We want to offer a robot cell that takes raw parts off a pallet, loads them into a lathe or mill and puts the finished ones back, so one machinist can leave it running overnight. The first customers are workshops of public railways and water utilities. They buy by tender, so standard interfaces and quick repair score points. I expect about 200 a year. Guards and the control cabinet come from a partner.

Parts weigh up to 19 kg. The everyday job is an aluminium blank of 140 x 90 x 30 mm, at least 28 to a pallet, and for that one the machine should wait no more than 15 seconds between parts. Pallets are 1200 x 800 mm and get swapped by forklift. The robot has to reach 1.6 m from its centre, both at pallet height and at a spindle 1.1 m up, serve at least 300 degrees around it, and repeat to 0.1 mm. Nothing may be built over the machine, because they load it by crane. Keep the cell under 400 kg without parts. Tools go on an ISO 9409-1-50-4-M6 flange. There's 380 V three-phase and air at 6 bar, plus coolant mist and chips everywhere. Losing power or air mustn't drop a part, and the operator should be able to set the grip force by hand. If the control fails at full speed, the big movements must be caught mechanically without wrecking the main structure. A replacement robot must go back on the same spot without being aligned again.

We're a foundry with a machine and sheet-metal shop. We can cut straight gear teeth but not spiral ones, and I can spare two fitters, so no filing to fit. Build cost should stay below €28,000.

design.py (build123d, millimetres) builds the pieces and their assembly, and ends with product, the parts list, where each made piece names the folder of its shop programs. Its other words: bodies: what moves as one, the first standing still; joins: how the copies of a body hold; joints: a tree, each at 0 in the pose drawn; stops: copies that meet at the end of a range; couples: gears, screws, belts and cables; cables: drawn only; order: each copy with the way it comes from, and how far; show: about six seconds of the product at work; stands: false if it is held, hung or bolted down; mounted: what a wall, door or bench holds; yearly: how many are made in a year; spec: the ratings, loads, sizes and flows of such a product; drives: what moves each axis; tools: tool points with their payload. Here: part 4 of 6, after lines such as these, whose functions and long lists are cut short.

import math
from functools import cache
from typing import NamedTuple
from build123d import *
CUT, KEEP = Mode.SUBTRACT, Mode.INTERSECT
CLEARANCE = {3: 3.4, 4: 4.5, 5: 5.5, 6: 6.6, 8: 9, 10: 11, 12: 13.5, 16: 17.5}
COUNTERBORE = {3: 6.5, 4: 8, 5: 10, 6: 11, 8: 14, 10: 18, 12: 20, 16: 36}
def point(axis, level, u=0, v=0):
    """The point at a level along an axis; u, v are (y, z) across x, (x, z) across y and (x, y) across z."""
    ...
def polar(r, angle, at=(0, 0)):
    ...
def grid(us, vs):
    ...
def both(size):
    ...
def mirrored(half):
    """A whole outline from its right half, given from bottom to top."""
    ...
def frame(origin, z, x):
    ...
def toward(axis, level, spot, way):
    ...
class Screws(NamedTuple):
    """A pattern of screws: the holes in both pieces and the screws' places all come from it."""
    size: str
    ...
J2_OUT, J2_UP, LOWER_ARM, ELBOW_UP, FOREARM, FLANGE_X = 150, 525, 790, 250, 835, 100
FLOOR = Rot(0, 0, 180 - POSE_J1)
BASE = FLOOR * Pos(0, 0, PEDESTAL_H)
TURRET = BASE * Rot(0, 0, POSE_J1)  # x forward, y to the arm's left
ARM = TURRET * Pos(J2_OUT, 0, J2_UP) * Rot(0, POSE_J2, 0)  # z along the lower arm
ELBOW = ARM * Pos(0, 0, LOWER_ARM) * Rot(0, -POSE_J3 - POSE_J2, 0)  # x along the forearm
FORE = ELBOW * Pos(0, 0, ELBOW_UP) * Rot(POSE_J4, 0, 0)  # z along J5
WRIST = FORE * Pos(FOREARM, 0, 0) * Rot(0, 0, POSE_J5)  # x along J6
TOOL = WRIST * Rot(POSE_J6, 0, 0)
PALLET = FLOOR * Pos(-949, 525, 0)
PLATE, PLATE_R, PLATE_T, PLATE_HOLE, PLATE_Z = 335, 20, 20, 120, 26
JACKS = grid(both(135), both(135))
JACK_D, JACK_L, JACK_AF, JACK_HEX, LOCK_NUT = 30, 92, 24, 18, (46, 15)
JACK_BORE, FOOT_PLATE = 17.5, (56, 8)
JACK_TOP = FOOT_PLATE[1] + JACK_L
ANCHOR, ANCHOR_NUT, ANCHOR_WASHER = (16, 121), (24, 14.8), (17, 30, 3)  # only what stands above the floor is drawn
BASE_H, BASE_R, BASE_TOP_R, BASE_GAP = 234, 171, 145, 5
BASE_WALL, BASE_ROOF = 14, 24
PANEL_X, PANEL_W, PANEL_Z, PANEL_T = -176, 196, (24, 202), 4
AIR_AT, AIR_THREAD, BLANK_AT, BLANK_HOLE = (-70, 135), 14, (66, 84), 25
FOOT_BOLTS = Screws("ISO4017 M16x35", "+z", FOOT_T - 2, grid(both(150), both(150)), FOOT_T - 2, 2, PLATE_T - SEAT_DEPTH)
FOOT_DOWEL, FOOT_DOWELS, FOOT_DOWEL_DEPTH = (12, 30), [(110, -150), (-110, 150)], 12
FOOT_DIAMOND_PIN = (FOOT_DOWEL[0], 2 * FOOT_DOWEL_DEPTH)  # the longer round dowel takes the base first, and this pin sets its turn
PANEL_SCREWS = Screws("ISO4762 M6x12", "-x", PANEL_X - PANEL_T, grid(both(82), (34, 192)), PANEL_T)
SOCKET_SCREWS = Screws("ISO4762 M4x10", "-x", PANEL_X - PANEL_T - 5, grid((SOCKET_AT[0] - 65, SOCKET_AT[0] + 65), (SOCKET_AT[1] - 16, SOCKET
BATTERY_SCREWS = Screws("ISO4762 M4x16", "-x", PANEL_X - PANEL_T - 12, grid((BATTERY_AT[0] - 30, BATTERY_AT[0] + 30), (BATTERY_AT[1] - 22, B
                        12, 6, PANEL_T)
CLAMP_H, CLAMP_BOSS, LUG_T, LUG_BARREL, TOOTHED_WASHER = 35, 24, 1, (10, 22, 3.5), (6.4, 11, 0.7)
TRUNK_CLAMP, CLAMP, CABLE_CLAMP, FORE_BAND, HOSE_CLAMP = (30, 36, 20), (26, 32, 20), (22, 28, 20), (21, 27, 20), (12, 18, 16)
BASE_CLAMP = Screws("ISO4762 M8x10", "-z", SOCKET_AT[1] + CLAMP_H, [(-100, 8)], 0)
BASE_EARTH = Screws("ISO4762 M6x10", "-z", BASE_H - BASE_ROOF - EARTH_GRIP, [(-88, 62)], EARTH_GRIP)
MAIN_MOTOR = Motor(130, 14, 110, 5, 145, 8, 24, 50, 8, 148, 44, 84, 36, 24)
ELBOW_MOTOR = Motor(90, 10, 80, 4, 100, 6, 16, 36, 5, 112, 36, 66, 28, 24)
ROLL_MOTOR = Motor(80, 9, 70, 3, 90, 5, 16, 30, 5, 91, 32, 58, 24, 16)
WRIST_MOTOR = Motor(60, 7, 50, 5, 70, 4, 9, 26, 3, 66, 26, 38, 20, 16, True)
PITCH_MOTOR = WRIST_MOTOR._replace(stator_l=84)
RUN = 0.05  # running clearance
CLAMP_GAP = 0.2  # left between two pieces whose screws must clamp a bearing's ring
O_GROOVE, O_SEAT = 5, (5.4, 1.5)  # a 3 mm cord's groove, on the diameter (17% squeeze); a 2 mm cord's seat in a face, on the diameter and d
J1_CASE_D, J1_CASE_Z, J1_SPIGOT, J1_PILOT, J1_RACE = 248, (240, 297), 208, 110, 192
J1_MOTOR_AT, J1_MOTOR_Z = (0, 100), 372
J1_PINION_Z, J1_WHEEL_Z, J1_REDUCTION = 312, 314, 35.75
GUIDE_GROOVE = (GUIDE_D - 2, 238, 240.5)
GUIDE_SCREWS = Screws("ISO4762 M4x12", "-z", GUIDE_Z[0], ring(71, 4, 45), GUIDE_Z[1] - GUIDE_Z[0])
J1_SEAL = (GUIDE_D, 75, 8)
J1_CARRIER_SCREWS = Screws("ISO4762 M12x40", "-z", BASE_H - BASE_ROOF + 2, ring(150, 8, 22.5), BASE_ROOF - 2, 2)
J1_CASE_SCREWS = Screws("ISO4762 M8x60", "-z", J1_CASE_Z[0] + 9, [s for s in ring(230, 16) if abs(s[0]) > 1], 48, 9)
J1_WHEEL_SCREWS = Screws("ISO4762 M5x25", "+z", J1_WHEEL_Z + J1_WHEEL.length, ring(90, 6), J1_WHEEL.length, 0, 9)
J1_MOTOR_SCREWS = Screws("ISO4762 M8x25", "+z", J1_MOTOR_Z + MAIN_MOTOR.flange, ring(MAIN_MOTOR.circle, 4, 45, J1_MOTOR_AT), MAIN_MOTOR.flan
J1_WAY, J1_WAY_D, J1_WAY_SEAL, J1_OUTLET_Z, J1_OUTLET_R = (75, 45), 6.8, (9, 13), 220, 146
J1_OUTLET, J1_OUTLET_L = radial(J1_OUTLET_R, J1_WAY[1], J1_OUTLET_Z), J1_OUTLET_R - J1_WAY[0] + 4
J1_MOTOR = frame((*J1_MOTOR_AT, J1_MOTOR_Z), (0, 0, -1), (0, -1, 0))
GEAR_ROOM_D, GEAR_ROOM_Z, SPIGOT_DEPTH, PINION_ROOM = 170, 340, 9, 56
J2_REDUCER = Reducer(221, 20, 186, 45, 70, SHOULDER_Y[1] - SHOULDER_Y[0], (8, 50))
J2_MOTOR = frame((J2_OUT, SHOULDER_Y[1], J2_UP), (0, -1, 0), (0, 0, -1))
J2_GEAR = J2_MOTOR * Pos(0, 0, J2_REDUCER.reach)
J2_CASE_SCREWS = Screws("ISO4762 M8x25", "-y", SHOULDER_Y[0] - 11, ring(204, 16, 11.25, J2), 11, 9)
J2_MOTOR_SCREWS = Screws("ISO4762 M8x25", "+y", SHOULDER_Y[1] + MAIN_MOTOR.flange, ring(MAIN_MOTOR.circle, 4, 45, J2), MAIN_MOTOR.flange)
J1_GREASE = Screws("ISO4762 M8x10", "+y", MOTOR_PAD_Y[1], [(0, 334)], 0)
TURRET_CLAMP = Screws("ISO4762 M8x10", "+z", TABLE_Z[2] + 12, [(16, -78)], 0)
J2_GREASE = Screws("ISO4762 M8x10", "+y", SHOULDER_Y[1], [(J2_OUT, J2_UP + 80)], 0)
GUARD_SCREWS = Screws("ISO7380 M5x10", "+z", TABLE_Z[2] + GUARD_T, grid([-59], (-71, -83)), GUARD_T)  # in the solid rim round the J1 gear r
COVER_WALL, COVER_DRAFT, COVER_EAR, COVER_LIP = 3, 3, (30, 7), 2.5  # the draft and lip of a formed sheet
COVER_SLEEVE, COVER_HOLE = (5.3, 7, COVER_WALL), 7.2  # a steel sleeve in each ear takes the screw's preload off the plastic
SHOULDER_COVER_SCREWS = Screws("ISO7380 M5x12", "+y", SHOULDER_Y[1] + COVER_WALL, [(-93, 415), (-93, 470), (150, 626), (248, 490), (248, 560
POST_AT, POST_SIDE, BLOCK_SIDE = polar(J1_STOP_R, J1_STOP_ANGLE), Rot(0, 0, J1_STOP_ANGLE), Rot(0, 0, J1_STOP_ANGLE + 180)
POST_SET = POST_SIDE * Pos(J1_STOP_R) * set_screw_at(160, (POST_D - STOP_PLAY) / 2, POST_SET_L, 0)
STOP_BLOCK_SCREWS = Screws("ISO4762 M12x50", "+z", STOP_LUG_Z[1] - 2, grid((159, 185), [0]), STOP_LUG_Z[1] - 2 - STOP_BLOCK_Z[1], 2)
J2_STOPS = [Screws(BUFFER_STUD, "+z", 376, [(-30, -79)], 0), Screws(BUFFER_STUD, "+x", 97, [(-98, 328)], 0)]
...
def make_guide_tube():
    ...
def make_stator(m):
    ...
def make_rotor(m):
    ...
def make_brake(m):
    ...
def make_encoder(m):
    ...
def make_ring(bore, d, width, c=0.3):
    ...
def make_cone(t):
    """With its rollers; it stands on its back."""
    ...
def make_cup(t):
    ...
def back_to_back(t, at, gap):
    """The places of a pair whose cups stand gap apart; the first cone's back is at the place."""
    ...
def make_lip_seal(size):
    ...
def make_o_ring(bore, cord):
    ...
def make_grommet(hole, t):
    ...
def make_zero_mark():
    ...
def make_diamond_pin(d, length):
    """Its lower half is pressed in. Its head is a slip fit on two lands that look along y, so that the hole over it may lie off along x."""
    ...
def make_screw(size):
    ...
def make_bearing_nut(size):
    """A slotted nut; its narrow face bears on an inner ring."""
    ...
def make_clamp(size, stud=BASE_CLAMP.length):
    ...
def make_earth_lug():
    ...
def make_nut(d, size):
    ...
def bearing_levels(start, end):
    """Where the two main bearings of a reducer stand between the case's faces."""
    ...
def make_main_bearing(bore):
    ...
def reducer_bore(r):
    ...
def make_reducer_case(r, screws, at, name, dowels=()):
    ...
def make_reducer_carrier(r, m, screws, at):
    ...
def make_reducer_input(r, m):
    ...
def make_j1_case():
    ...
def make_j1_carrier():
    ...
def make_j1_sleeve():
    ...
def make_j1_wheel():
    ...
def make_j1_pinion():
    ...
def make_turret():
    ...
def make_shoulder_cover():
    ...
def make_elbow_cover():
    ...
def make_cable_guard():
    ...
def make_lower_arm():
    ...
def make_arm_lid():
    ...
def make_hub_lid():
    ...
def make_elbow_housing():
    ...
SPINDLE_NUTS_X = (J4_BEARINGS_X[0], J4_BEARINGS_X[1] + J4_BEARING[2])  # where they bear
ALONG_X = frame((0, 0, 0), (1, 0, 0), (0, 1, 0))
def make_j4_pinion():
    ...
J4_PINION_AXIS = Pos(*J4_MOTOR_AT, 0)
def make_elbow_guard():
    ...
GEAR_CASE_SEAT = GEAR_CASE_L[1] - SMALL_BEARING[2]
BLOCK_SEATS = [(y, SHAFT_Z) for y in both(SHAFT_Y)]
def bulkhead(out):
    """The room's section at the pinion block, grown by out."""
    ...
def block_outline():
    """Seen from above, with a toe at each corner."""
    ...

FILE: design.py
def make_pinion_block():
    seat, back, front = THRUST_BEARING.outer, BLOCK_BACK - BLOCK_TOE, BLOCK_L + BLOCK_TOE
    with BuildPart() as p:
        prism("z", block_outline(), SHELF_Z, BLOCK_TOE_TOP)
        prism("z", rect((BLOCK_BACK, BLOCK_L), both(BLOCK_HALF)), BLOCK_TOE_TOP, BLOCK_TOP)
        prism("x", bulkhead(1) - bulkhead(FRAME_SQUEEZE - FRAME_SEAL), *FRAME_GROOVE, CUT)
        prism("x", discs(THRUST_PASS, BLOCK_SEATS), *BLOCK_RIB, CUT)
        for toe, face, rib, way in ((back, BLOCK_BACK, BLOCK_RIB[0], -1), (front, BLOCK_L, BLOCK_RIB[1], 1)):
            prism("x", discs(seat, BLOCK_SEATS), face, rib, CUT)
            prism("x", discs(seat + 0.6, BLOCK_SEATS), face, toe, CUT)
            for at in BLOCK_SEATS:
                lead_in("x", seat, face, way, at, 0.3)
        prism("z", discs(BLOCK_DOWEL[0], BLOCK_DOWELS), SHELF_Z, BLOCK_DOWEL_Z[1], CUT)
        clearance(BLOCK_SCREWS)
    return p.part


def drive_profile(motor_x):
    """From the wheel's end to the end in the coupling sleeve; z = 0 at the pinion block."""
    d, end, shoulder, tip = SMALL_BEARING[0], motor_x + WHEEL_X - BLOCK_X, motor_x + GEAR_CASE_L[1] - BLOCK_X, SLEEVE_X + SHANK_L - SLEEVE_L
    return [(0, end), (d - 1, end), (d, end + 0.5), (d, shoulder - 8), (SMALL_JOURNAL, shoulder - 7), (SMALL_JOURNAL, shoulder), (DRIVE_D, shoulder),
            (DRIVE_D, tip - SHANK_L - 1), (d, tip - SHANK_L - 1), (d, tip - 0.5), (d - 1, tip), (0, tip)]


def key_levels(motor_x):
    """In the wheel, and in both ends of the sleeve."""
    return motor_x + WHEEL_X + WRIST_WHEEL.length / 2 - BLOCK_X, SLEEVE_X + SHANK_L / 2 - SLEEVE_L, SLEEVE_X - SHANK_L / 2


def make_drive_shaft(motor_x):
    with BuildPart() as p:
        turned(drive_profile(motor_x))
        keyways(key_levels(motor_x)[:2])
    return p.part


def make_coupling_sleeve():
    back = SLEEVE_X - SLEEVE_L
    with BuildPart() as p:
        rod("z", SLEEVE_D, back, SLEEVE_X)
        keyed_bore(SHAFT_END, back, SLEEVE_X)
        lead_in("z", SHAFT_END.shaft, back, -1, c=0.3)
        lead_in("z", SHAFT_END.shaft, SLEEVE_X, 1, c=0.3)
        for at in SLEEVE_SETS:
            threaded_cross_hole(at, 4, 4)
    return p.part


HYPOID_THREAD = -HYPOID_NUT[3] - 0.5  # where it ends


def make_hypoid_pinion(gear):
    inner, outer, _, face = gear
    d, journal, head, tail, shoulder = SHAFT_END.shaft, THRUST_BEARING.bore, 2 * (SHAFT_Z - face) - 0.4, SLEEVE_X - SHANK_L, BLOCK_L + HYPOID_SHIM[2]
    (collar, wide), track = HYPOID_COLLAR, HYPOID_SEAL[0]
    start, end = (FOREARM - BLOCK_X - math.sqrt((size / 2) ** 2 - SHAFT_Y ** 2) for size in (outer, inner + 2))
    with BuildPart() as p:
        turned([(0, tail), (d - 1, tail), (d, tail + 0.5), (d, SLEEVE_X), (track - 1.4, SLEEVE_X), (track, SLEEVE_X + 2), (track, HYPOID_THREAD), (journal, HYPOID_THREAD),
                (journal, shoulder), (collar, shoulder), (collar, shoulder + wide), (HYPOID_NECK, shoulder + 3 * wide), (HYPOID_NECK, start - 4), (head, start),
                (head - 3, end), (0, end)])
        keyways([SLEEVE_X - SHANK_L / 2])
    return p.part


# ================================================================ wrist
def make_j5_outer_ring():
    bore, d, w = J5_BEARING
    with BuildPart() as p:
        turned([(J5_RACE + 2 * RUN, 0), (d - 2, 0), (d, 1), (d, w), (NOSE_HOLE, w), (NOSE_HOLE, w + 2), (J5_RACE + 2 * RUN, w + 2), (J5_RACE + 2 * RUN, 13),
                (J5_RACE + 8 + 2 * RUN, 9), (J5_RACE + 2 * RUN, 5)])
        clearance(J5_BEARING_SCREWS, Pos(-FOREARM, 0, -J5_BEARING_Z))
        mark_holes("J5 bearing outer")
    return p.part


def make_j5_inner_ring():
    bore, _, w = J5_BEARING
    with BuildPart() as p:
        turned([(bore, 0), (J5_RACE, 0), (J5_RACE, 5), (J5_RACE + 8, 9), (J5_RACE, 13), (J5_RACE, w), (bore, w)])
    return p.part


def make_j5_ring_gear():
    """Its nose clamps the cups of the bevel bearings, and its pilot is centred in the J5 bearing."""
    (inner, outer, web, face), nose, seat, (bore, length) = J5_RING, BEVEL_CUPS[1] + BEVEL_SEAT_SHIM[2], NOSE_FLOOR + J5_SHIM[2], J5_PILOT
    with BuildPart() as p:
        turned([(26, NOSE_FLOOR), (BEVEL_BORE, NOSE_FLOOR), (BEVEL_BORE, nose), (BEVEL_SEAT_SHIM[1], nose), (BEVEL_SEAT_SHIM[1], NOSE_FLOOR),
                (bore, NOSE_FLOOR), (bore, NOSE_FLOOR - length), (J5_BEARING[0] - 1, NOSE_FLOOR - length),
                (J5_BEARING[0], NOSE_FLOOR - length + 0.5), (J5_BEARING[0], seat), (J5_SHIM[1], seat), (J5_SHIM[1], web - 1), (outer, web - 1), (outer, face),
                (inner + 2, face), (inner, web), (26, web)])
        clearance(J5_RING_SCREWS)
    return p.part


def make_j6_ring_gear():
    inner, outer, under, face = J6_RING
    d, seat, hub = BEVEL_BEARING.bore, J6_RING_SCREW.level, BEVEL_TOP + BEVEL_SHIM[2]
    with BuildPart() as p:
        turned([(0, hub), (20, hub), (20, under), (outer, under), (outer, face), (inner + 2, face), (inner, seat), (0, seat)])
        prism("z", discs(d) & rect((-d, d / 2 - 1.5), both(d)), BEVEL_TOP, seat - J6_RING_SCREW.grip, CUT)
        clearance(J6_RING_SCREW)
    return p.part


def make_bevel_pinion():
    (a, b), d, top = BEVEL_FACE, BEVEL_BEARING.bore, J6_RING_SCREW.level - J6_RING_SCREW.grip - CLAMP_GAP
    shoulder = BEVEL_BEARING_Z - BEVEL_SHIM[2]
    with BuildPart() as p:
        turned([(0, a), (2 * a / J6_BEVEL - 0.4, a), (2 * b / J6_BEVEL - 0.4, b), (20, b + 2), (20, shoulder), (d, shoulder), (d, top), (0, top)])
        prism("z", rect((d / 2 - 1.5, d), both(d)), BEVEL_TOP, top, CUT)
        tapped(J6_RING_SCREW)
    return p.part


BEVEL_JOINT = BEVEL_SCREWS.level + BEVEL_SCREWS.grip


def make_bevel_ring():
    (a, b), seat = BEVEL_FACE, J6_BEARING_X - BEVEL_RING_SHIM[2]
    with BuildPart() as p:
        turned([(WRIST_BORE, a / J6_BEVEL + 5), (2 * a - 2, a / J6_BEVEL + 5), (2 * a, a / J6_BEVEL), (2 * b, b / J6_BEVEL), (2 * b, 22), (58, 26), (58, seat),
                (J6_BEARING[0], seat), (J6_BEARING[0], BEVEL_JOINT - CLAMP_GAP), (WRIST_BORE, BEVEL_JOINT - CLAMP_GAP)], ALONG_X)
        prism("x", discs(BEVEL_DOWEL[0], BEVEL_DOWELS), BEVEL_JOINT, BEVEL_JOINT - BEVEL_DOWEL[1] / 2 - 1, CUT)
        clearance(BEVEL_SCREWS)
    return p.part


def wrist_outline():
    """The wrist seen along J6: round below, flat where it passes under the forearm."""
    return discs(2 * WRIST_R) & rect(both(WRIST_R), (-WRIST_R, WRIST_TOP))


def wrist_casting(stock=0):
    inner, back, low = WRIST_RIBS
    with BuildPart() as p:
        prism("x", wrist_outline(), 0, WRIST_FRONT + stock)
        prism("z", discs(2 * WRIST_R - 0.5), WRIST_DISC, WRIST_TOP)
        prism("z", discs(2 * WRIST_R - 0.5) & rect((back, WRIST_R), both(WRIST_R)) - rect((back, 0), both(inner)), low, WRIST_DISC)
        rod("z", J5_BEARING[0] + 14, WRIST_TOP, J5_BEARING_Z + stock)
        rod("z", J5_BEARING[0] + 2 * stock, WRIST_TOP, NOSE_FLOOR - 0.2 + stock)
        prism("x", rect(both(PINION_BOX[1]), (PINION_BOX[2], WRIST_DISC + 6), 5), PINION_BOX[0], 0)
        for way in both(1):
            for span in WRIST_POCKETS:
                prism("x", rect(sorted((way * (inner + 4), way * (WRIST_R - 8))), span, 4), back, -4, CUT)
        rod("x", WRIST_MOUTH, PINION_BOX[0], 0, mode=CUT)
        rod("x", J6_ROOM, J6_BACK, WRIST_FRONT + stock, mode=CUT)
        rod("x", WRIST_MOUTH, J6_BACK, LINER_SEAT[1])
        rod("x", LINER_SEAT[0] - 2 * stock, 0, LINER_SEAT[1], mode=CUT)
    return p.part


J6_O_SEAT, HUB_STEP = WRIST_FRONT + CLAMP_GAP - O_SEAT[1], NOSE_FLOOR - J5_PILOT[1] - 1
OUTLET_L = WRIST_R - J6_ROOM / 2 + 1


def make_wrist_housing():
    with BuildPart() as p:
        add(wrist_casting())
        rod("x", J6_BEARING[1], J6_BEARING_X, WRIST_FRONT, mode=CUT)
        rod("z", BEVEL_BEARING.outer, BEVEL_CUPS[0], NOSE_FLOOR, mode=CUT)
        rod("z", BEVEL_BORE, BEVEL_FACE[0] - 2, NOSE_FLOOR, mode=CUT)
        rod("x", J6_BEARING[1] + O_SEAT[0], J6_O_SEAT, WRIST_FRONT, mode=CUT)
        turned(sleeve(J5_PILOT[0] - 0.4, J5_BEARING[0] + 2, HUB_STEP, NOSE_FLOOR), mode=CUT)  # room for the ring gear's pilot
        lead_in("x", J6_BEARING[1], J6_O_SEAT, 1, c=0.3)
        lead_in("z", BEVEL_BEARING.outer, NOSE_FLOOR - 0.2, 1)
        tapped(J5_RING_SCREWS)
        tapped(J6_CAP_SCREWS)
        tapped(WRIST_OUTLET)
        sink(WRIST_OUTLET.places(), WRIST_OUTLET.d - GREASE_PITCH, 0, -OUTLET_L)
        mark_holes("Wrist housing")
    return p.part


J6_SPIGOT = J6_BEARING[1] - 0.06


def make_j6_cap():
    front = WRIST_FRONT + J6_CAP_T
    with BuildPart() as p:
        prism("x", wrist_outline(), WRIST_FRONT + CLAMP_GAP, front)
        rod("x", J6_SPIGOT, J6_BEARING_END, front)
        rod("x", J6_SEAL[1], J6_BEARING_END, J6_SEAL_END, mode=CUT)
        rod("x", FLANGE_D + 1, J6_BEARING_END, front, mode=CUT)
        lead_in("x", J6_SEAL[1], J6_BEARING_END, -1)
        clearance(J6_CAP_SCREWS)
        mark_holes("J6 cap")
    return p.part


FLANGE_PROFILE = [(FLANGE_BORE + 2, BEVEL_JOINT), (J6_BEARING[0] - 1, BEVEL_JOINT), (J6_BEARING[0], BEVEL_JOINT + 0.5), (J6_BEARING[0], J6_BEARING_END),
                  (58, J6_BEARING_END), (58, J6_BEARING_END + 1), (FLANGE_D, J6_BEARING_END + 1), (FLANGE_D, FLANGE_X - 1), (FLANGE_D - 1, FLANGE_X),
                  (FLANGE_PILOT[0], FLANGE_X), (FLANGE_PILOT[0], FLANGE_X - FLANGE_PILOT[1]), (LINER_SEAL[1], FLANGE_X - FLANGE_PILOT[1] - 1),
                  (LINER_SEAL[1], LINER_SEAL_X), (FLANGE_BORE, LINER_SEAL_X), (FLANGE_BORE, BEVEL_JOINT + 1)]


def make_tool_flange():
    with BuildPart() as p:
        turned(FLANGE_PROFILE, ALONG_X)
        rod("x", FLANGE_DOWEL[0], FLANGE_X - FLANGE_DOWEL[1] / 2 - 1, FLANGE_X, DOWEL_AT, CUT)
        prism("x", discs(BEVEL_DOWEL[0], BEVEL_DOWELS), BEVEL_JOINT, BEVEL_JOINT + BEVEL_DOWEL[1] / 2, CUT)
        tapped(BEVEL_SCREWS)
        tapped(CARRIER_SCREWS)
        mark_holes("Tool flange")
    return p.part


LINER_PROFILE = [(HOSE_WAY + 3, -3), (WRIST_MOUTH - 2, -3), (WRIST_MOUTH - 2, 0), (LINER_SEAT[0] + LINER_PRESS, 0), (LINER_SEAT[0] + LINER_PRESS, LINER_SEAT[1]),
                 (LINER_D, LINER_SEAT[1] + 2), (LINER_D, LINER_STEP), (LINER_SEAL[0], LINER_STEP + 6), (LINER_SEAL[0], LINER_END - 2.5), (LINER_SEAL[0] - 1.4, LINER_END),
                 (LINER_NOSE_BORE + 0.6, LINER_END), (LINER_NOSE_BORE, LINER_END - 1), (LINER_NOSE_BORE, LINER_STEP + 2), (HOSE_WAY, LINER_STEP - 6), (HOSE_WAY, -1.5)]


def make_wrist_liner():
    with BuildPart() as p:
        turned(LINER_PROFILE, ALONG_X)
    return p.part


# ================================================================ double gripper
def make_gripper_carrier():
    (low, high), t, back, end = CARRIER_Z, CARRIER_T, FLANGE_X + CARRIER_BACK, FLANGE_X + CARRIER_L
    with BuildPart() as p:
        prism("y", rect((FLANGE_X, end), CARRIER_Z), *both(CARRIER_HALF))
        prism("y", rect((back, end + 20), (low + t, high - t), 11), *both(CARRIER_HALF), CUT)
        rod("x", FLANGE_PILOT[0] - 0.04, FLANGE_X - 4, FLANGE_X)
        rod("x", HOSE_WAY, FLANGE_X - 4, back, mode=CUT)
        rod("x", FLANGE_DOWEL[0], FLANGE_X, FLANGE_X + FLANGE_DOWEL[1] / 2, DOWEL_AT, CUT)
        clearance(CARRIER_SCREWS)
        sink(CARRIER_SCREWS.places(), COUNTERBORE[CARRIER_SCREWS.d], CARRIER_SCREWS.sunk + t, 0)
        rod("z", PORT_HOLE, low, high, (GRIPPER_X, 0), CUT)
        tapped(PARALLEL_SCREWS, PARALLEL_AT)
        tapped(CENTRIC_SCREWS, CENTRIC_AT)
        tapped(NOZZLE)
        tapped(TOOL_CLAMP)
        sink([at * Pos(*s) for at in (PARALLEL_AT, CENTRIC_AT) for s in GRIPPER_DOWELS], GRIPPER_DOWEL[0], 0, -GRIPPER_DOWEL[1] / 2)
        for at in HOLD_VALVES:
            clearance(HOLD_SCREWS, at)
    return p.part


def make_holding_valve():
    with BuildPart() as p:
        prism("z", pad(*HOLD_VALVE[:2], r=2), 0, HOLD_VALVE[2])
        tapped(HOLD_SCREWS)
    return p.part


def jaw_section(top, gap=0):
    """A base jaw and its guide ribs."""
    half, h = JAW[1] / 2 + gap, JAW[2]
    ribs = [(half + out, top - h + z) for k in range(3) for out, z in ((0, 4 * k + 0.5 - gap), (2, 4 * k + 1.2 - gap), (2, 4 * k + 2.8 + gap), (0, 4 * k + 3.5 + gap))]
    return outline(mirrored([(half, top - h - gap), *ribs, (half, top)]))


def make_parallel_gripper():
    l, w, h = PARALLEL
    with BuildPart() as p:
        prism("z", pad(l, w, r=3), 0, h)
        chamfer(p.edges().filter_by(Axis.X).group_by(Axis.Z)[-1], 2)
        prism("x", jaw_section(h + JAW_PROUD, RUN), JAW_X + SHORT_STROKE[0] - 1, l, CUT)
        prism("x", jaw_section(h + JAW_PROUD, RUN), 1 - JAW_X - SHORT_STROKE[0], -l, CUT)
        for way in both(1):
            prism("y", slots(4, 22, [(x, 42) for x in both(22)]), way * w / 2, way * (w / 2 - 3), CUT)  # sensor slots
            prism("x", pad(34, 9, (0, h - 26), 2), way * l / 2, way * (l / 2 + 6))  # brackets of the jaw sensors
            prism("y", discs(5, [*grid(both(22), [18]), *grid(both(42), [44]), (0, 62)]), way * w / 2, way * (w / 2 - 1.5), CUT)  # plugged ports and side threads
        prism("z", discs(GRIPPER_DOWEL[0], GRIPPER_DOWELS), 0, GRIPPER_DOWEL[1] / 2 + 1, CUT)
        clearance(PARALLEL_SCREWS)
    return p.part


def make_centric_gripper():
    d, h = CENTRIC
    with BuildPart() as guide:
        prism("x", jaw_section(h + JAW_PROUD, RUN), JAW_X + JAW_STROKE[0] - 1, d)
    with BuildPart() as p:
        turned(sleeve(0, d, 0, h, 1.5))
        with PolarLocations(0, 3):
            add(guide.part, mode=CUT)
        prism("z", discs(GRIPPER_DOWEL[0], GRIPPER_DOWELS), 0, GRIPPER_DOWEL[1] / 2 + 1, CUT)
        clearance(CENTRIC_SCREWS)
    return p.part


def make_base_jaw():
    with BuildPart() as p:
        prism("x", jaw_section(0), JAW_X, JAW_X + JAW[0])
        prism("z", discs(CENTRING[1], RAIL_SCREWS.spots), 0, -CENTRING[2] / 2, CUT)
        tapped(RAIL_SCREWS)
    return p.part


CENTRING_DEPTH = CENTRING[2] / 2 + CLAMP_GAP


def rail_threads(length):
    return HOLDER_SCREW._replace(level=RAIL_H + HOLDER_SCREW.grip, spots=[(x, 0) for x in range(RAIL_FIRST, RAIL_X + length - 5, RAIL_STEP)])


def rail_grooves(length):
    return range(RAIL_X, RAIL_X + length + 1, TOOTH_PITCH)


HOLDER_GROOVES = range(HOLDER_X[0] + TOOTH_PITCH // 2, HOLDER_X[1], TOOTH_PITCH)


def serrate(places, level, into):
    """Cuts 90 degree grooves across a face."""
    with BuildSketch() as vees:
        with Locations(*[(x, level) for x in places]):
            add(outline([(-TOOTH_DEPTH, 0), (TOOTH_DEPTH, 0), (0, into * TOOTH_DEPTH)]))
    prism("y", vees.sketch, *both(RAIL_W / 2), CUT)


def make_rail(length):
    with BuildPart() as p:
        prism("z", rect((RAIL_X, RAIL_X + length), both(RAIL_W / 2), 3) if length == SHORT_RAIL else
              outline([(y, x, r) for x, y, r in mirrored([(8, RAIL_X, 2), (RAIL_W / 2, RAIL_X + 6, 2), (RAIL_W / 2, RAIL_X + length, 3)])]), 0, RAIL_H)
        clearance(RAIL_SCREWS)
        prism("z", discs(CENTRING[1], RAIL_SCREWS.spots), 0, CENTRING_DEPTH, CUT)
        tapped(rail_threads(length))
        serrate(rail_grooves(length), RAIL_H, -1)
    return p.part


def finger_threads(twin):
    return Screws(f"ISO4762 M{FINGER_STUD[0]}x{FINGER_STUD[1]}", "+z", HOLDER[2], [(FINGER_OUT, y) for y in (both(TWIN_PITCH / 2) if twin else [0])], 0, 0, HOLDER[2])


def holder_outline(twin):
    """A single holder tapers to a round nose about its finger."""
    (x0, x1), half = HOLDER_X, HOLDER[1] / 2
    if twin:
        return outline([(x, y, 4) for y, x in mirrored([(half, x0), (TWIN_W / 2, FINGER_OUT - 10), (TWIN_W / 2, x1)])])
    return outline([(x0, -half, 4), (HOLDER_KNEE, -half, 8), (HOLDER_APEX, 0, HOLDER_NOSE), (HOLDER_KNEE, half, 8), (x0, half, 4)])


def holder_slot(w, behind=0):
    return slots(RAIL_STEP + w + behind, w, [(HOLDER_SLOT - behind / 2, 0)])


def holder_lips():
    """They guide it on the rail's sides."""
    span = (HOLDER_X[0], math.floor(HOLDER_KNEE) - 2)
    return rect(span, both(HOLDER[1] / 2)) - rect(span, both(RAIL_W / 2 + RUN))


def make_finger_holder(twin):
    with BuildPart() as p:
        prism("z", holder_outline(twin), TOOTH_RELIEF, HOLDER[2])
        prism("z", holder_outline(twin) & holder_lips(), -HOLDER_LIP, TOOTH_RELIEF)
        prism("z", holder_outline(twin) & rect(HOLDER_X, both(TOOTH_BAND / 2)), 0, TOOTH_RELIEF)
        prism("z", holder_slot(CLEARANCE[HOLDER_SCREW.d]), 0, HOLDER[2], CUT)
        prism("z", holder_slot(WASHER_WAY, WASHER_WAY), HOLDER_SEAT, HOLDER[2], CUT)
        tapped(finger_threads(twin))
        serrate(HOLDER_GROOVES, 0, 1)
    return p.part


def finger_profile():
    d, stud = FINGER_STUD
    return [(0, -stud), (d - 2, -stud), (d, 1 - stud), (d, -3), (d - 2, -3), (d - 2, 0), (FINGER_D, 0), (FINGER_D, FINGER_L - 2), (FINGER_D - 4, FINGER_L), (0, FINGER_L)]


def make_finger():
    with BuildPart() as p:
        turned(finger_profile())
        root, half = FINGER_D - 2 * SERRATION, SERRATION_ROOT / 2
        mouth = half + (SERRATION + 0.1) * math.tan(math.radians(30))
        for z in SERRATIONS:
            turned([(root, z + half), (root, z - half), (FINGER_D + 0.2, z - mouth), (FINGER_D + 0.2, z + mouth)], mode=CUT)
        for way in both(1):
            prism("z", rect(both(FINGER_D), sorted((way * FINGER_AF / 2, way * FINGER_D))), 0, 10, CUT)
    return p.part


def make_nozzle():
    with BuildPart() as p:
        turned([(4, -CARRIER_T - 6), (6, -CARRIER_T - 6), (6, -NOZZLE.length), (NOZZLE.d, -NOZZLE.length), (NOZZLE.d, 0), (10, 0), (10, 14), (4, 30), (2, 30)])
        prism("z", hexagon(12) - discs(6), 0, 6)
    return p.part


# ================================================================ pallet
def pallet_outline(out=0):
    return rect((-out, PALLET_L + out), (-out, PALLET_W + out), PALLET_R)


def make_floor_frame():
    with BuildPart() as p:
        prism("z", pallet_outline(FRAME_OUT) - pallet_outline(FRAME_OUT - FRAME_W) - discs(ANCHOR_D, LEGS), 0, FRAME_T)
    return p.part


PIN_PROFILE = [(ANCHOR_D, 0), (PALLET_PIN[0], 0), PALLET_PIN[:2], PALLET_PIN[2:], (ANCHOR_D, PALLET_PIN[3])]


def make_pallet_pin():
    with BuildPart() as p:
        turned(PIN_PROFILE)
    return p.part


def make_corner_locator():
    off = 1 + LOCATOR_T / 2
    length, width, high = LOCATOR
    with BuildPart() as p:
        prism("z", strip([(-length, -off), (off, -off), (off, width)], LOCATOR_T, LOCATOR_T), 0, high)
        for x, z, d in LOCATOR_HOLES:
            rod("y", d, -10, 0, (-x, z), CUT)
    return p.part


def make_runner_frame():
    with BuildPart() as p:
        window = rect((LEG, PALLET_L - LEG), (LEG, PALLET_W - LEG), 20)
        prism("z", pallet_outline() - window - slots(90, 30, RUNNER_SLOTS) - discs(ANCHOR_CLEAR, LEGS), 0, RUNNER_T)
        seat = PALLET_PIN[0] + PIN_PLAY
        prism("z", discs(seat, PALLET_PINS[:1]) + slots(seat + 4, seat, PALLET_PINS[1:]), 0, RUNNER_T, CUT)
    return p.part


LEG_H = PALLET_H - DECK_T - LEG_Z


def make_pallet_leg():
    with BuildPart() as p:
        prism("z", pad(LEG, LEG, r=PALLET_R) - pad(*[LEG - 2 * LEG_WALL] * 2, r=PALLET_R - LEG_WALL), 0, LEG_H)
    return p.part


def make_edge_bar(length):
    with BuildPart() as p:
        prism("x", pad(*EDGE_BAR), 0, length)
    return p.part


def make_pallet_deck():
    holes = grid(*([first + DECK_PITCH * k for k in range(count)] for first, count in zip(DECK_FIRST, DECK_COUNT)))
    with BuildPart() as p:
        face = Face(pallet_outline().wire(), [Wire.make_circle(DECK_HOLE / 2, Plane((x, y, 0))) for x, y in holes])
        extrude(face, DECK_T, dir=(0, 0, -1), clean=False)
    return p.part


STUD_PROFILE = [(0, -STUD_SHANK[1]), (STUD_SHANK[0] - 1, -STUD_SHANK[1]), (STUD_SHANK[0], 0.5 - STUD_SHANK[1]), (STUD_SHANK[0], 0), (STUD_D, 0), (STUD_D, STUD_H - 4),
                (STUD_D - 4, STUD_H), (0, STUD_H)]


def make_stud():
    with BuildPart() as p:
        turned(STUD_PROFILE)
    return p.part

def make_nest_plate():
    """Each pocket has a notch for each of its three studs, which locate the plate."""
    near, wide = NEST_PLAY - STUD_D / 2, STUD_D + 2 * STUD_PLAY
    far = [-STUD_D / 2 - size - NEST_PLAY for size in BLANK[:2]]
    pocket = rect((far[0], near), (far[1], near)) + [slots(2 * wide, wide, [(-wide / 2, v)]) if v else slots(wide, 2 * wide, [(u, -wide / 2)]) for u, v in NEST_STUDS]
    with BuildPart() as p:
        rim = rect(*((first + low - NEST_RIM, last + NEST_RIM) for first, last, low in zip(NESTS[0], NESTS[-1], far)), PALLET_R)
        extrude(Face(rim.wire(), [Pos(x, y) * pocket.wire() for x, y in NESTS]), NEST_T, dir=(0, 0, 1), clean=False)
    return p.part


def make_workpiece(finished):
    with BuildPart() as p:
        prism("z", pad(*BLANK[:2]), 0, BLANK[2])
        if finished:
            prism("z", pad(*BLANK_POCKET[:2], r=10), BLANK[2], BLANK[2] - BLANK_POCKET[2], CUT)
    return p.part


# ================================================================ places of the copies
def each(piece, places):
    return [at * piece for at in places]


MOTORS = {"Main": (MAIN_MOTOR, [TURRET * J1_MOTOR, TURRET * J2_MOTOR]), "Elbow": (ELBOW_MOTOR, [ELBOW * J3_MOTOR]),
          "Roll": (ROLL_MOTOR, [ELBOW * J4_MOTOR]), "Pitch": (PITCH_MOTOR, [FORE * J5_MOTOR]), "Wrist": (WRIST_MOTOR, [FORE * J6_MOTOR])}
AXIS_MOTORS = [(m, at) for m, places in MOTORS.values() for at in places]  # J1 to J6
WRIST_DRIVES = [(FORE * J5_SHAFT, J5_MOTOR_X), (FORE * J6_SHAFT, J6_MOTOR_X)]
SMALL_BEARINGS = [at * Pos(0, 0, motor_x + GEAR_CASE_SEAT) for at, motor_x in WRIST_DRIVES]
THRUST_BEARINGS = [place for at, _ in WRIST_DRIVES for place in back_to_back(THRUST_BEARING, at * Pos(0, 0, BLOCK_X), THRUST_RIB)]
KEYS = [at * Pos(SHAFT_END.shaft / 2 - KEY_DEPTH, 0, BLOCK_X + z) for at, motor_x in WRIST_DRIVES for z in key_levels(motor_x)]
WRIST_PINIONS = [at * Pos(0, 0, PINION_X + WRIST_PINION.length) * TOOTH_END for _, at in AXIS_MOTORS[4:]]
WRIST_WHEELS = [at * Pos(0, 0, motor_x + WHEEL_X + WRIST_WHEEL.length) * TOOTH_END for at, motor_x in WRIST_DRIVES]
SLEEVES = [at * Pos(0, 0, BLOCK_X) for at, _ in WRIST_DRIVES]
J1_PINION_AT = TURRET * Pos(*J1_MOTOR_AT, J1_PINION_Z) * Rot(0, 0, -90)
J4_BEARINGS = [ELBOW * J4_AXIS * Pos(0, 0, x) for x in J4_BEARINGS_X]
J4_PINION_AT = ELBOW * J4_PINION_AXIS
J4_PINION_BEARINGS = back_to_back(J4_PINION_BEARING, J4_PINION_AT * Pos(0, 0, J4_PINION_Z), J4_PINION_GAP)
BEVEL_BEARINGS = back_to_back(BEVEL_BEARING, WRIST * Pos(0, 0, BEVEL_BEARING_Z), 0)
J4_SHIMS = [ELBOW * J4_AXIS * Pos(0, 0, x) for x in (J4_BEARINGS_X[0] + J4_BEARING[2], J4_BEARINGS_X[1] - J4_SHIM[2])]
SPINDLE_NUTS = [FORE * toward("x", x, (0, 0), way) for x, way in zip(SPINDLE_NUTS_X, both(1))]
BASE_CABLE_CLAMP = BASE * frame((*BASE_CLAMP.spots[0], BASE_CLAMP.level), (0, 0, -1), (0, 1, 0))
CLAMPS = [TURRET * Pos(*TURRET_CLAMP.spots[0], TURRET_CLAMP.level),
          *(ARM * frame((x, ARM_CLAMPS.level, z), (0, -1, 0), (1, 0, 0)) for x, z in ARM_CLAMPS.spots),
          ELBOW * frame(point("x", WEB_CLAMP.level, *WEB_CLAMP.spots[0]), (-1, 0, 0), (0, 0, 1))]
BOX_CABLE_CLAMP = ELBOW * frame(point("x", BOX_CLAMPS.level, *BOX_CLAMPS.spots[0]), (-1, 0, 0), (0, -1, 0))
FORE_CABLE_CLAMP = FORE * frame((*FORE_CLAMP, TROUGH_FLOOR[0]), (0, 0, -1), (0, 1, 0))
HOSE_CLAMPS = [ELBOW * frame(point("x", BOX_CLAMPS.level, *BOX_CLAMPS.spots[1]), (-1, 0, 0), (0, 0, -1)),
               TOOL * frame((*TOOL_CLAMP.spots[0], TOOL_CLAMP.level), (0, 0, 1), (0, -1, 0))]
COVER_SLEEVES = [at * Pos(0, 0, -COVER_WALL) for at in SHOULDER_COVER_SCREWS.places(TURRET) + ELBOW_COVER_SCREWS.places(ELBOW)]
FOOT_PINS = [BASE * frame((x, y, -FOOT_DOWEL_DEPTH), (0, 0, 1), (x, y, 0)) for x, y in FOOT_DOWELS]
BACK_PINS = [ELBOW * frame(point("x", CASE_X[0] + BACK_DOWEL[1] / 2, *at), (-1, 0, 0), point("x", 0, *BACK_DOWELS[1]) - point("x", 0, *BACK_DOWELS[0])) for at in BACK_DOWELS]
BLOCK_PINS = [FORE * BLOCK * Pos(x, y, BLOCK_DOWEL_Z[0]) for x, y in BLOCK_DOWELS]
BUFFERS = [at for stop in J2_STOPS for at in stop.places(TURRET)]
STOP_PIN_AT = ARM * frame(point("y", J3_STOP.level, *J3_STOP.spots[0]), (0, 1, 0), (1, 0, 0))
ZERO_MARKS = [(piece, link * at) for piece, (link, places) in MARKS.items() for at in places]
GREASE_PLUGS = [FORE * J5_CASE * KEY_HOLE, FORE * J6_CASE * KEY_HOLE, *NOSE_INLET.places(FORE), *WRIST_OUTLET.places(WRIST), BASE * J1_OUTLET,
                *(at for outlet in ARM_OUTLETS for at in outlet.places(ARM))]
FRAME_WASHERS = [PALLET * Pos(*at, FRAME_T + PALLET_PIN[3] * (at in PALLET_PINS)) for at in LEGS]
LUGS = [BASE * frame((*BASE_EARTH.spots[0], BASE_H - BASE_ROOF), (0, 0, -1), (-1, -1, 0)),
        ARM * frame(point("y", ARM_WELLS[0][1], *ARM_EARTH.spots[0]), (0, -1, 0), (1, 0, 0))]
JAWS = [*(TOOL * PARALLEL_AT * Rot(0, 0, a) * Pos(0, 0, PARALLEL[2] + JAW_PROUD) for a in (0, 180)),
        *(TOOL * CENTRIC_AT * Rot(0, 0, a) * Pos(0, 0, CENTRIC[1] + JAW_PROUD) for a in (0, 120, 240))]
HOLDERS = [at * Pos(LOWER_SET if k < 2 else UPPER_SET, 0, RAIL_H - TOOTH_MESH) for k, at in enumerate(JAWS)]  # the first is the twin
FINGERS = [place for k, at in enumerate(HOLDERS) for place in finger_threads(k == 0).places(at)]
HELD_BLANK = JAWS[0] * Pos(0, 0, RAIL_H - TOOTH_MESH + HOLDER[2] + FINGER_L - GRIP_L) * Rot(0, 0, 90)
NEST_MIDDLE = Pos(-STUD_D / 2 - BLANK[0] / 2, -STUD_D / 2 - BLANK[1] / 2, PALLET_H)
UNDER_DECK = PALLET * Pos(0, 0, PALLET_H - DECK_T - EDGE_BAR[1] / 2)

# Screws in the drives are set with threadlocker, grease bolts and plugs with thread sealant, and the forearm's cover, the gear cases' lids, the wrist motors and the
# J5 bearing on liquid gasket; sealing tape closes the seams between the red box's tray and hood, and the valve board is lacquered
SCREWS = {  # name: the pattern, and the places where it is used
    "Foot bolt": (FOOT_BOLTS, [BASE]), "Panel screw": (PANEL_SCREWS, [BASE]), "Connector screw": (SOCKET_SCREWS, [BASE]), "Battery box screw": (BATTERY_SCREWS, [BASE]),
    "Base earth screw": (BASE_EARTH, [BASE]), "Arm earth screw": (ARM_EARTH, [ARM]), "Stop block screw": (STOP_BLOCK_SCREWS, [TURRET * BLOCK_SIDE]),
    "J4 foot screw": (J4_FOOT_SCREWS, [ELBOW]),
    "Guide tube screw": (GUIDE_SCREWS, [BASE]), "J1 carrier screw": (J1_CARRIER_SCREWS, [BASE]), "J1 case screw": (J1_CASE_SCREWS, [TURRET]),
    "J1 wheel screw": (J1_WHEEL_SCREWS, [TURRET]), "J1 motor screw": (J1_MOTOR_SCREWS, [TURRET]),
    "J2 case screw": (J2_CASE_SCREWS, [TURRET]), "J2 motor screw": (J2_MOTOR_SCREWS, [TURRET]), "J1 grease bolt": (J1_GREASE, [TURRET]),
    "J2 grease bolt": (J2_GREASE, [TURRET]),
    "Cable guard screw": (GUARD_SCREWS, [TURRET]), "Shoulder cover screw": (SHOULDER_COVER_SCREWS, [TURRET]),
    "J2 carrier screw": (J2_ARM_SCREWS, [ARM]), "J3 carrier screw": (J3_ARM_SCREWS, [ARM]), "Arm lid screw": (ARM_LID_SCREWS, [ARM]),
    "Hub lid screw": (HUB_LID_SCREWS, [ARM]),
    "J3 case screw": (J3_CASE_SCREWS, [ELBOW]), "J3 motor screw": (J3_MOTOR_SCREWS, [ELBOW]), "J3 grease bolt": (J3_GREASE, [ELBOW]),
    "Back plate screw": (BACK_PLATE_SCREWS, [ELBOW]), "Spacer screw": (J4_SPACER_SCREWS, [ELBOW]), "Vent screw": (VENT_SCREW, [ELBOW]),
    "J4 motor screw": (J4_MOTOR_SCREWS, [ELBOW]), "J4 cover screw": (J4_COVER_SCREWS, [ELBOW]), "Elbow cover screw": (ELBOW_COVER_SCREWS, [ELBOW]),
    "Elbow guard screw": (ELBOW_GUARD_SCREWS, [ELBOW]),
    "Mark plate screw": (MARK_SCREWS, [ELBOW]), "Bracket screw": (BRACKET_SCREWS, [ELBOW]), "Tray screw": (TRAY_SCREWS, [ELBOW]), "Valve screw": (VALVE_SCREWS, [ELBOW]),
    "Board screw": (BOARD_SCREWS, [ELBOW]),
    "Left hood screw": (BOX_SCREWS[0], [ELBOW]), "Right hood screw": (BOX_SCREWS[1], [ELBOW]),
    "J4 ring gear screw": (J4_RING_SCREWS, [FORE]), "Forearm screw": (FOREARM_SCREWS, [FORE]),
    "Wrist motor screw": (WRIST_MOTOR_SCREWS, [FORE * J5_CASE, FORE * J6_CASE]),
    "Gear case screw": (GEAR_CASE_SCREWS, [FORE * J5_CASE, FORE * J6_CASE]), "Pinion block screw": (BLOCK_SCREWS, [FORE * BLOCK]),
    "Forearm cover screw": (FORE_COVER_SCREWS, [FORE]), "Blanking screw": (COVER_STUD, [FORE]),
    "Holding valve screw": (HOLD_SCREWS, [TOOL * at for at in HOLD_VALVES]),
    "J5 bearing screw": (J5_BEARING_SCREWS, [FORE]), "J5 ring gear screw": (J5_RING_SCREWS, [WRIST]), "J6 ring gear screw": (J6_RING_SCREW, [WRIST]),
    "J6 cap screw": (J6_CAP_SCREWS, [WRIST]),
    "Bevel ring screw": (BEVEL_SCREWS, [TOOL]), "Carrier screw": (CARRIER_SCREWS, [TOOL]), "Parallel gripper screw": (PARALLEL_SCREWS, [TOOL * PARALLEL_AT]),
    "Centric gripper screw": (CENTRIC_SCREWS, [TOOL * CENTRIC_AT]), "Rail screw": (RAIL_SCREWS, JAWS), "Holder screw": (HOLDER_SCREW, HOLDERS),
}
O_RINGS = {"J1 O-ring": (J1_SPIGOT - O_GROOVE, 3), "J2 O-ring": (J2_REDUCER.pilot - O_GROOVE, 3), "J3 O-ring": (J3_REDUCER.pilot - O_GROOVE, 3),
           "Main motor O-ring": (MAIN_MOTOR.pilot, 2), "Elbow motor O-ring": (ELBOW_MOTOR.pilot, 2), "Roll motor O-ring": (ROLL_MOTOR.pilot, 2),
           "Guide tube O-ring": (GUIDE_GROOVE[0], 1.5), "Back plate O-ring": (J4_PILOT[0], 2), "J6 cap O-ring": (J6_BEARING[1], 2),
           "Spacer O-ring": (J4_SPACER_GROOVE[0], 1.5), "J1 way O-ring": (J1_WAY_SEAL[0], 2), "J2 carrier O-ring": (J2_REDUCER.spigot, 2),
           "J3 carrier O-ring": (J3_REDUCER.spigot, 2)}


def screwed(name):
    screws, links = SCREWS[name]
    return each(make_screw(screws.size), [at for link in links for at in screws.places(link)])


def motor_parts(size, make):
    m, places = MOTORS[size]
    return each(make(m), places)


def motor_o_rings(size):
    return each(make_o_ring(*O_RINGS[f"{size} motor O-ring"]), [at * Pos(0, 0, -0.5) for at in MOTORS[size][1]])


def main_bearings(bore, start, end, at):
    return each(make_main_bearing(bore), [at * Pos(0, 0, z) for z in bearing_levels(start, end)])


if __name__ == "__main__":
    assembly = Compound(children=[
        FLOOR * Pos(0, 0, PLATE_Z) * make_floor_plate(),  # Floor plate-1
        *each(make_column_half(), [FLOOR * Pos(0, 0, PLATE_Z + PLATE_T) * Rot(0, 0, a) for a in (0, 180)]),  # Column half
        BASE * make_top_plate(),  # Top plate-1
        *each(make_levelling_screw(), [FLOOR * Pos(x, y, FOOT_PLATE[1]) for x, y in JACKS]),  # Levelling screw
        *each(make_nut(JACK_D, LOCK_NUT), [FLOOR * Pos(x, y, PLATE_Z + PLATE_T) for x, y in JACKS]),  # Lock nut
        *each(make_foot_pad(), [FLOOR * Pos(x, y) for x, y in JACKS]),  # Foot pad
        *each(make_anchor(ANCHOR), [FLOOR * Pos(x, y) for x, y in JACKS]),  # Pedestal anchor
        *each(make_ring(*ANCHOR_WASHER, 0), [FLOOR * Pos(x, y, JACK_TOP) for x, y in JACKS]),  # Anchor washer
        *each(make_nut(ANCHOR[0], ANCHOR_NUT), [FLOOR * Pos(x, y, JACK_TOP + ANCHOR_WASHER[2]) for x, y in JACKS]),  # Anchor nut
        FOOT_PINS[0] * make_ring(0, *FOOT_DOWEL, 1.2),  # Foot dowel-1
        FOOT_PINS[1] * make_diamond_pin(*FOOT_DIAMOND_PIN),  # Foot diamond pin-1
        BASE * Pos(*POST_AT) * make_stop_post(),  # Stop post-1
        BASE * POST_SET * make_screw("ISO4026 M8x20"),  # Post set screw-1
        TURRET * BLOCK_SIDE * make_stop_block(),  # Stop block-1
        *screwed("Stop block screw"),  # Stop block screw
        *each(make_stop_buffer(), BUFFERS),  # Stop buffer
        STOP_PIN_AT * make_stop_pin(),  # Stop pin-1
        *each(make_zero_mark(), [at for _, at in ZERO_MARKS]),  # Zero mark
        BASE * make_base(),  # Base-1
        *screwed("Foot bolt"),  # Foot bolt
        BASE * make_connector_panel(),  # Connector panel-1
        *screwed("Panel screw"),  # Panel screw
        BASE * make_base_connector(),  # Base connector-1
        *screwed("Connector screw"),  # Connector screw
        BASE * make_battery_box(),  # Battery box-1
        *screwed("Battery box screw"),  # Battery box screw
        BASE * toward("x", PANEL_X - PANEL_T, AIR_AT, -1) * make_air_inlet(),  # Air inlet-1
        BASE * toward("x", PANEL_X, AIR_AT, 1) * make_panel_nut(AIR_THREAD, 17, 4),  # Air inlet nut-1
        BASE * toward("x", PANEL_X - PANEL_T, BLANK_AT, -1) * make_blanking_plug(),  # Blanking plug-1
        BASE_CABLE_CLAMP * make_clamp(TRUNK_CLAMP),  # Base clamp-1
        *each(make_clamp(CLAMP), CLAMPS),  # Harness clamp
        BOX_CABLE_CLAMP * make_clamp(CABLE_CLAMP),  # Box clamp-1
        FORE_CABLE_CLAMP * make_clamp(FORE_BAND, FORE_CLAMP_STUD),  # Forearm clamp-1
        FORE * Pos(*FORE_CLAMP, TROUGH_FLOOR[1]) * make_nut(BASE_CLAMP.d, CLAMP_NUT),  # Clamp nut-1
        *each(make_clamp(HOSE_CLAMP), HOSE_CLAMPS),  # Hose clamp
        *each(make_earth_lug(), LUGS),  # Earth lug
        *each(make_ring(*TOOTHED_WASHER, 0), [at * Pos(0, 0, LUG_T) for at in LUGS]),  # Toothed washer
        *screwed("Base earth screw"),  # Base earth screw
        *screwed("Arm earth screw"),  # Arm earth screw
        BASE * make_guide_tube(),  # Guide tube-1
        BASE * Pos(0, 0, sum(GUIDE_GROOVE[1:]) / 2) * make_o_ring(*O_RINGS["Guide tube O-ring"]),  # Guide tube O-ring-1
        *screwed("Guide tube screw"),  # Guide tube screw

        BASE * make_j1_carrier(),  # J1 reducer carrier-1
        BASE * Pos(*polar(*J1_WAY), BASE_H - O_SEAT[1] / 2) * make_o_ring(*O_RINGS["J1 way O-ring"]),  # J1 way O-ring-1
        *screwed("J1 carrier screw"),  # J1 carrier screw
        TURRET * make_j1_case(),  # J1 reducer case-1
        *main_bearings(J1_RACE, *J1_CASE_Z, TURRET),  # J1 main bearing
        TURRET * make_j1_sleeve(),  # J1 reducer input-1
        TURRET * Pos(0, 0, J1_CASE_Z[1] + 3.5) * make_o_ring(*O_RINGS["J1 O-ring"]),  # J1 O-ring-1
        *screwed("J1 case screw"),  # J1 case screw
        TURRET * Pos(0, 0, J1_WHEEL_Z) * make_j1_wheel(),  # J1 centre gear-1
        *screwed("J1 wheel screw"),  # J1 wheel screw
        J1_PINION_AT * make_j1_pinion(),  # J1 pinion-1
        J1_PINION_AT * J1_SET * make_screw("ISO4026 M6x6"),  # J1 set screw-1
        TURRET * make_turret(),  # Turret-1
        TURRET * Pos(0, 0, GEAR_ROOM_Z + J1_SEAL[2]) * Rot(180, 0, 0) * make_lip_seal(J1_SEAL),  # J1 lip seal-1
        *motor_parts("Main", make_stator),  # Main motor stator
        *motor_parts("Main", make_rotor),  # Main motor rotor
        *motor_parts("Main", make_brake),  # Main motor brake
        *motor_parts("Main", make_encoder),  # Main motor encoder
        *motor_o_rings("Main"),  # Main motor O-ring
        *screwed("J1 motor screw"),  # J1 motor screw
        *screwed("J2 motor screw"),  # J2 motor screw
        *screwed("J1 grease bolt"),  # J1 grease bolt
        *screwed("J2 grease bolt"),  # J2 grease bolt
        TURRET * J2_GEAR * make_reducer_case(J2_REDUCER, J2_CASE_SCREWS, J2_GEAR, "J2 reducer case"),  # J2 reducer case-1
        ARM * ARM_TO_J2 * make_reducer_carrier(J2_REDUCER, MAIN_MOTOR, J2_ARM_SCREWS, ARM_TO_J2),  # J2 reducer carrier-1
        *main_bearings(reducer_bore(J2_REDUCER), -J2_REDUCER.pilot_l, J2_REDUCER.flange, TURRET * J2_GEAR),  # J2 main bearing
        TURRET * J2_GEAR * make_reducer_input(J2_REDUCER, MAIN_MOTOR),  # J2 reducer input-1
        TURRET * J2_GEAR * Pos(0, 0, -10) * make_o_ring(*O_RINGS["J2 O-ring"]),  # J2 O-ring-1
        *screwed("J2 case screw"),  # J2 case screw
        TURRET * make_cable_guard(),  # Cable guard-1
        *screwed("Cable guard screw"),  # Cable guard screw
        TURRET * make_shoulder_cover(),  # Shoulder cover-1
        *each(make_ring(*COVER_SLEEVE, 0), COVER_SLEEVES),  # Cover sleeve
        *screwed("Shoulder cover screw"),  # Shoulder cover screw
        ARM * make_lower_arm(),  # Lower arm-1
        ARM * toward("y", ARM_J2_Y - O_SEAT[1] / 2, (0, 0), 1) * make_o_ring(*O_RINGS["J2 carrier O-ring"]),  # J2 carrier O-ring-1
        ARM * toward("y", ARM_J3_Y - O_SEAT[1] / 2, (0, LOWER_ARM), 1) * make_o_ring(*O_RINGS["J3 carrier O-ring"]),  # J3 carrier O-ring-1
        *screwed("J2 carrier screw"),  # J2 carrier screw
        *screwed("J3 carrier screw"),  # J3 carrier screw
        ARM * make_arm_lid(),  # Arm lid-1
        *screwed("Arm lid screw"),  # Arm lid screw
        ARM * make_hub_lid(),  # Hub lid-1
        *screwed("Hub lid screw"),  # Hub lid screw
        ARM * toward("y", HUB_LID_SCREWS.level, (0, 0), -1) * make_grommet(HARNESS_HOLE, LID_T),  # Hub grommet-1
        ELBOW * make_elbow_housing(),  # Elbow housing-1
        ELBOW * J3_GEAR * make_reducer_case(J3_REDUCER, J3_CASE_SCREWS, J3_GEAR, "J3 reducer case", J3_DOWELS),  # J3 reducer case-1
        *each(make_diamond_pin(*J3_DOWEL), [ELBOW * frame((x, BARREL_Y[0] + J3_DOWEL[1] / 2, z), (0, -1, 0), (x, 0, z)) for x, z in J3_DOWELS]),  # J3 dowel
        ARM * ARM_TO_J3 * make_reducer_carrier(J3_REDUCER, ELBOW_MOTOR, J3_ARM_SCREWS, ARM_TO_J3),  # J3 reducer carrier-1
        *main_bearings(reducer_bore(J3_REDUCER), -J3_REDUCER.pilot_l, J3_REDUCER.flange, ELBOW * J3_GEAR),  # J3 main bearing
        ELBOW * J3_GEAR * make_reducer_input(J3_REDUCER, ELBOW_MOTOR),  # J3 reducer input-1
        ELBOW * J3_GEAR * Pos(0, 0, -10) * make_o_ring(*O_RINGS["J3 O-ring"]),  # J3 O-ring-1
        *screwed("J3 case screw"),  # J3 case screw
        *motor_parts("Elbow", make_stator),  # Elbow motor stator
        *motor_parts("Elbow", make_rotor),  # Elbow motor rotor
        *motor_parts("Elbow", make_brake),  # Elbow motor brake
        *motor_parts("Elbow", make_encoder),  # Elbow motor encoder
        *motor_o_rings("Elbow"),  # Elbow motor O-ring
        *screwed("J3 motor screw"),  # J3 motor screw
        *screwed("J3 grease bolt"),  # J3 grease bolt
        ELBOW * make_elbow_cover(),  # Elbow cover-1
        *screwed("Elbow cover screw"),  # Elbow cover screw
        ELBOW * make_elbow_guard(),  # Elbow guard-1
        *screwed("Elbow guard screw"),  # Elbow guard screw
        *motor_parts("Roll", make_stator),  # Roll motor stator
        *motor_parts("Roll", make_rotor),  # Roll motor rotor
        *motor_parts("Roll", make_brake),  # Roll motor brake
        *motor_parts("Roll", make_encoder),  # Roll motor encoder
        *motor_o_rings("Roll"),  # Roll motor O-ring
        *screwed("J4 motor screw"),  # J4 motor screw
        ELBOW * J4_MOTOR * make_j4_pinion(),  # J4 hypoid pinion-1
        *each(make_cone(J4_PINION_BEARING), J4_PINION_BEARINGS),  # J4 pinion bearing inner
        *each(make_cup(J4_PINION_BEARING), J4_PINION_BEARINGS),  # J4 pinion bearing outer
        J4_PINION_AT * Pos(0, 0, J4_PINION_TOP) * make_bearing_nut(J4_NUT),  # J4 pinion nut-1
        J4_PINION_BEARINGS[0] * Pos(0, 0, J4_PINION_BEARING.width) * make_ring(*J4_CUP_RING, 0),  # J4 cup ring-1
        J4_PINION_BEARINGS[0] * Pos(0, 0, J4_PINION_BEARING.cone) * make_ring(*J4_CONE_RING, 0),  # J4 cone ring-1
        J4_PINION_AT * Pos(0, 0, J4_CUPS[1]) * make_ring(*J4_DEPTH_SHIM, 0),  # J4 pinion shim-1
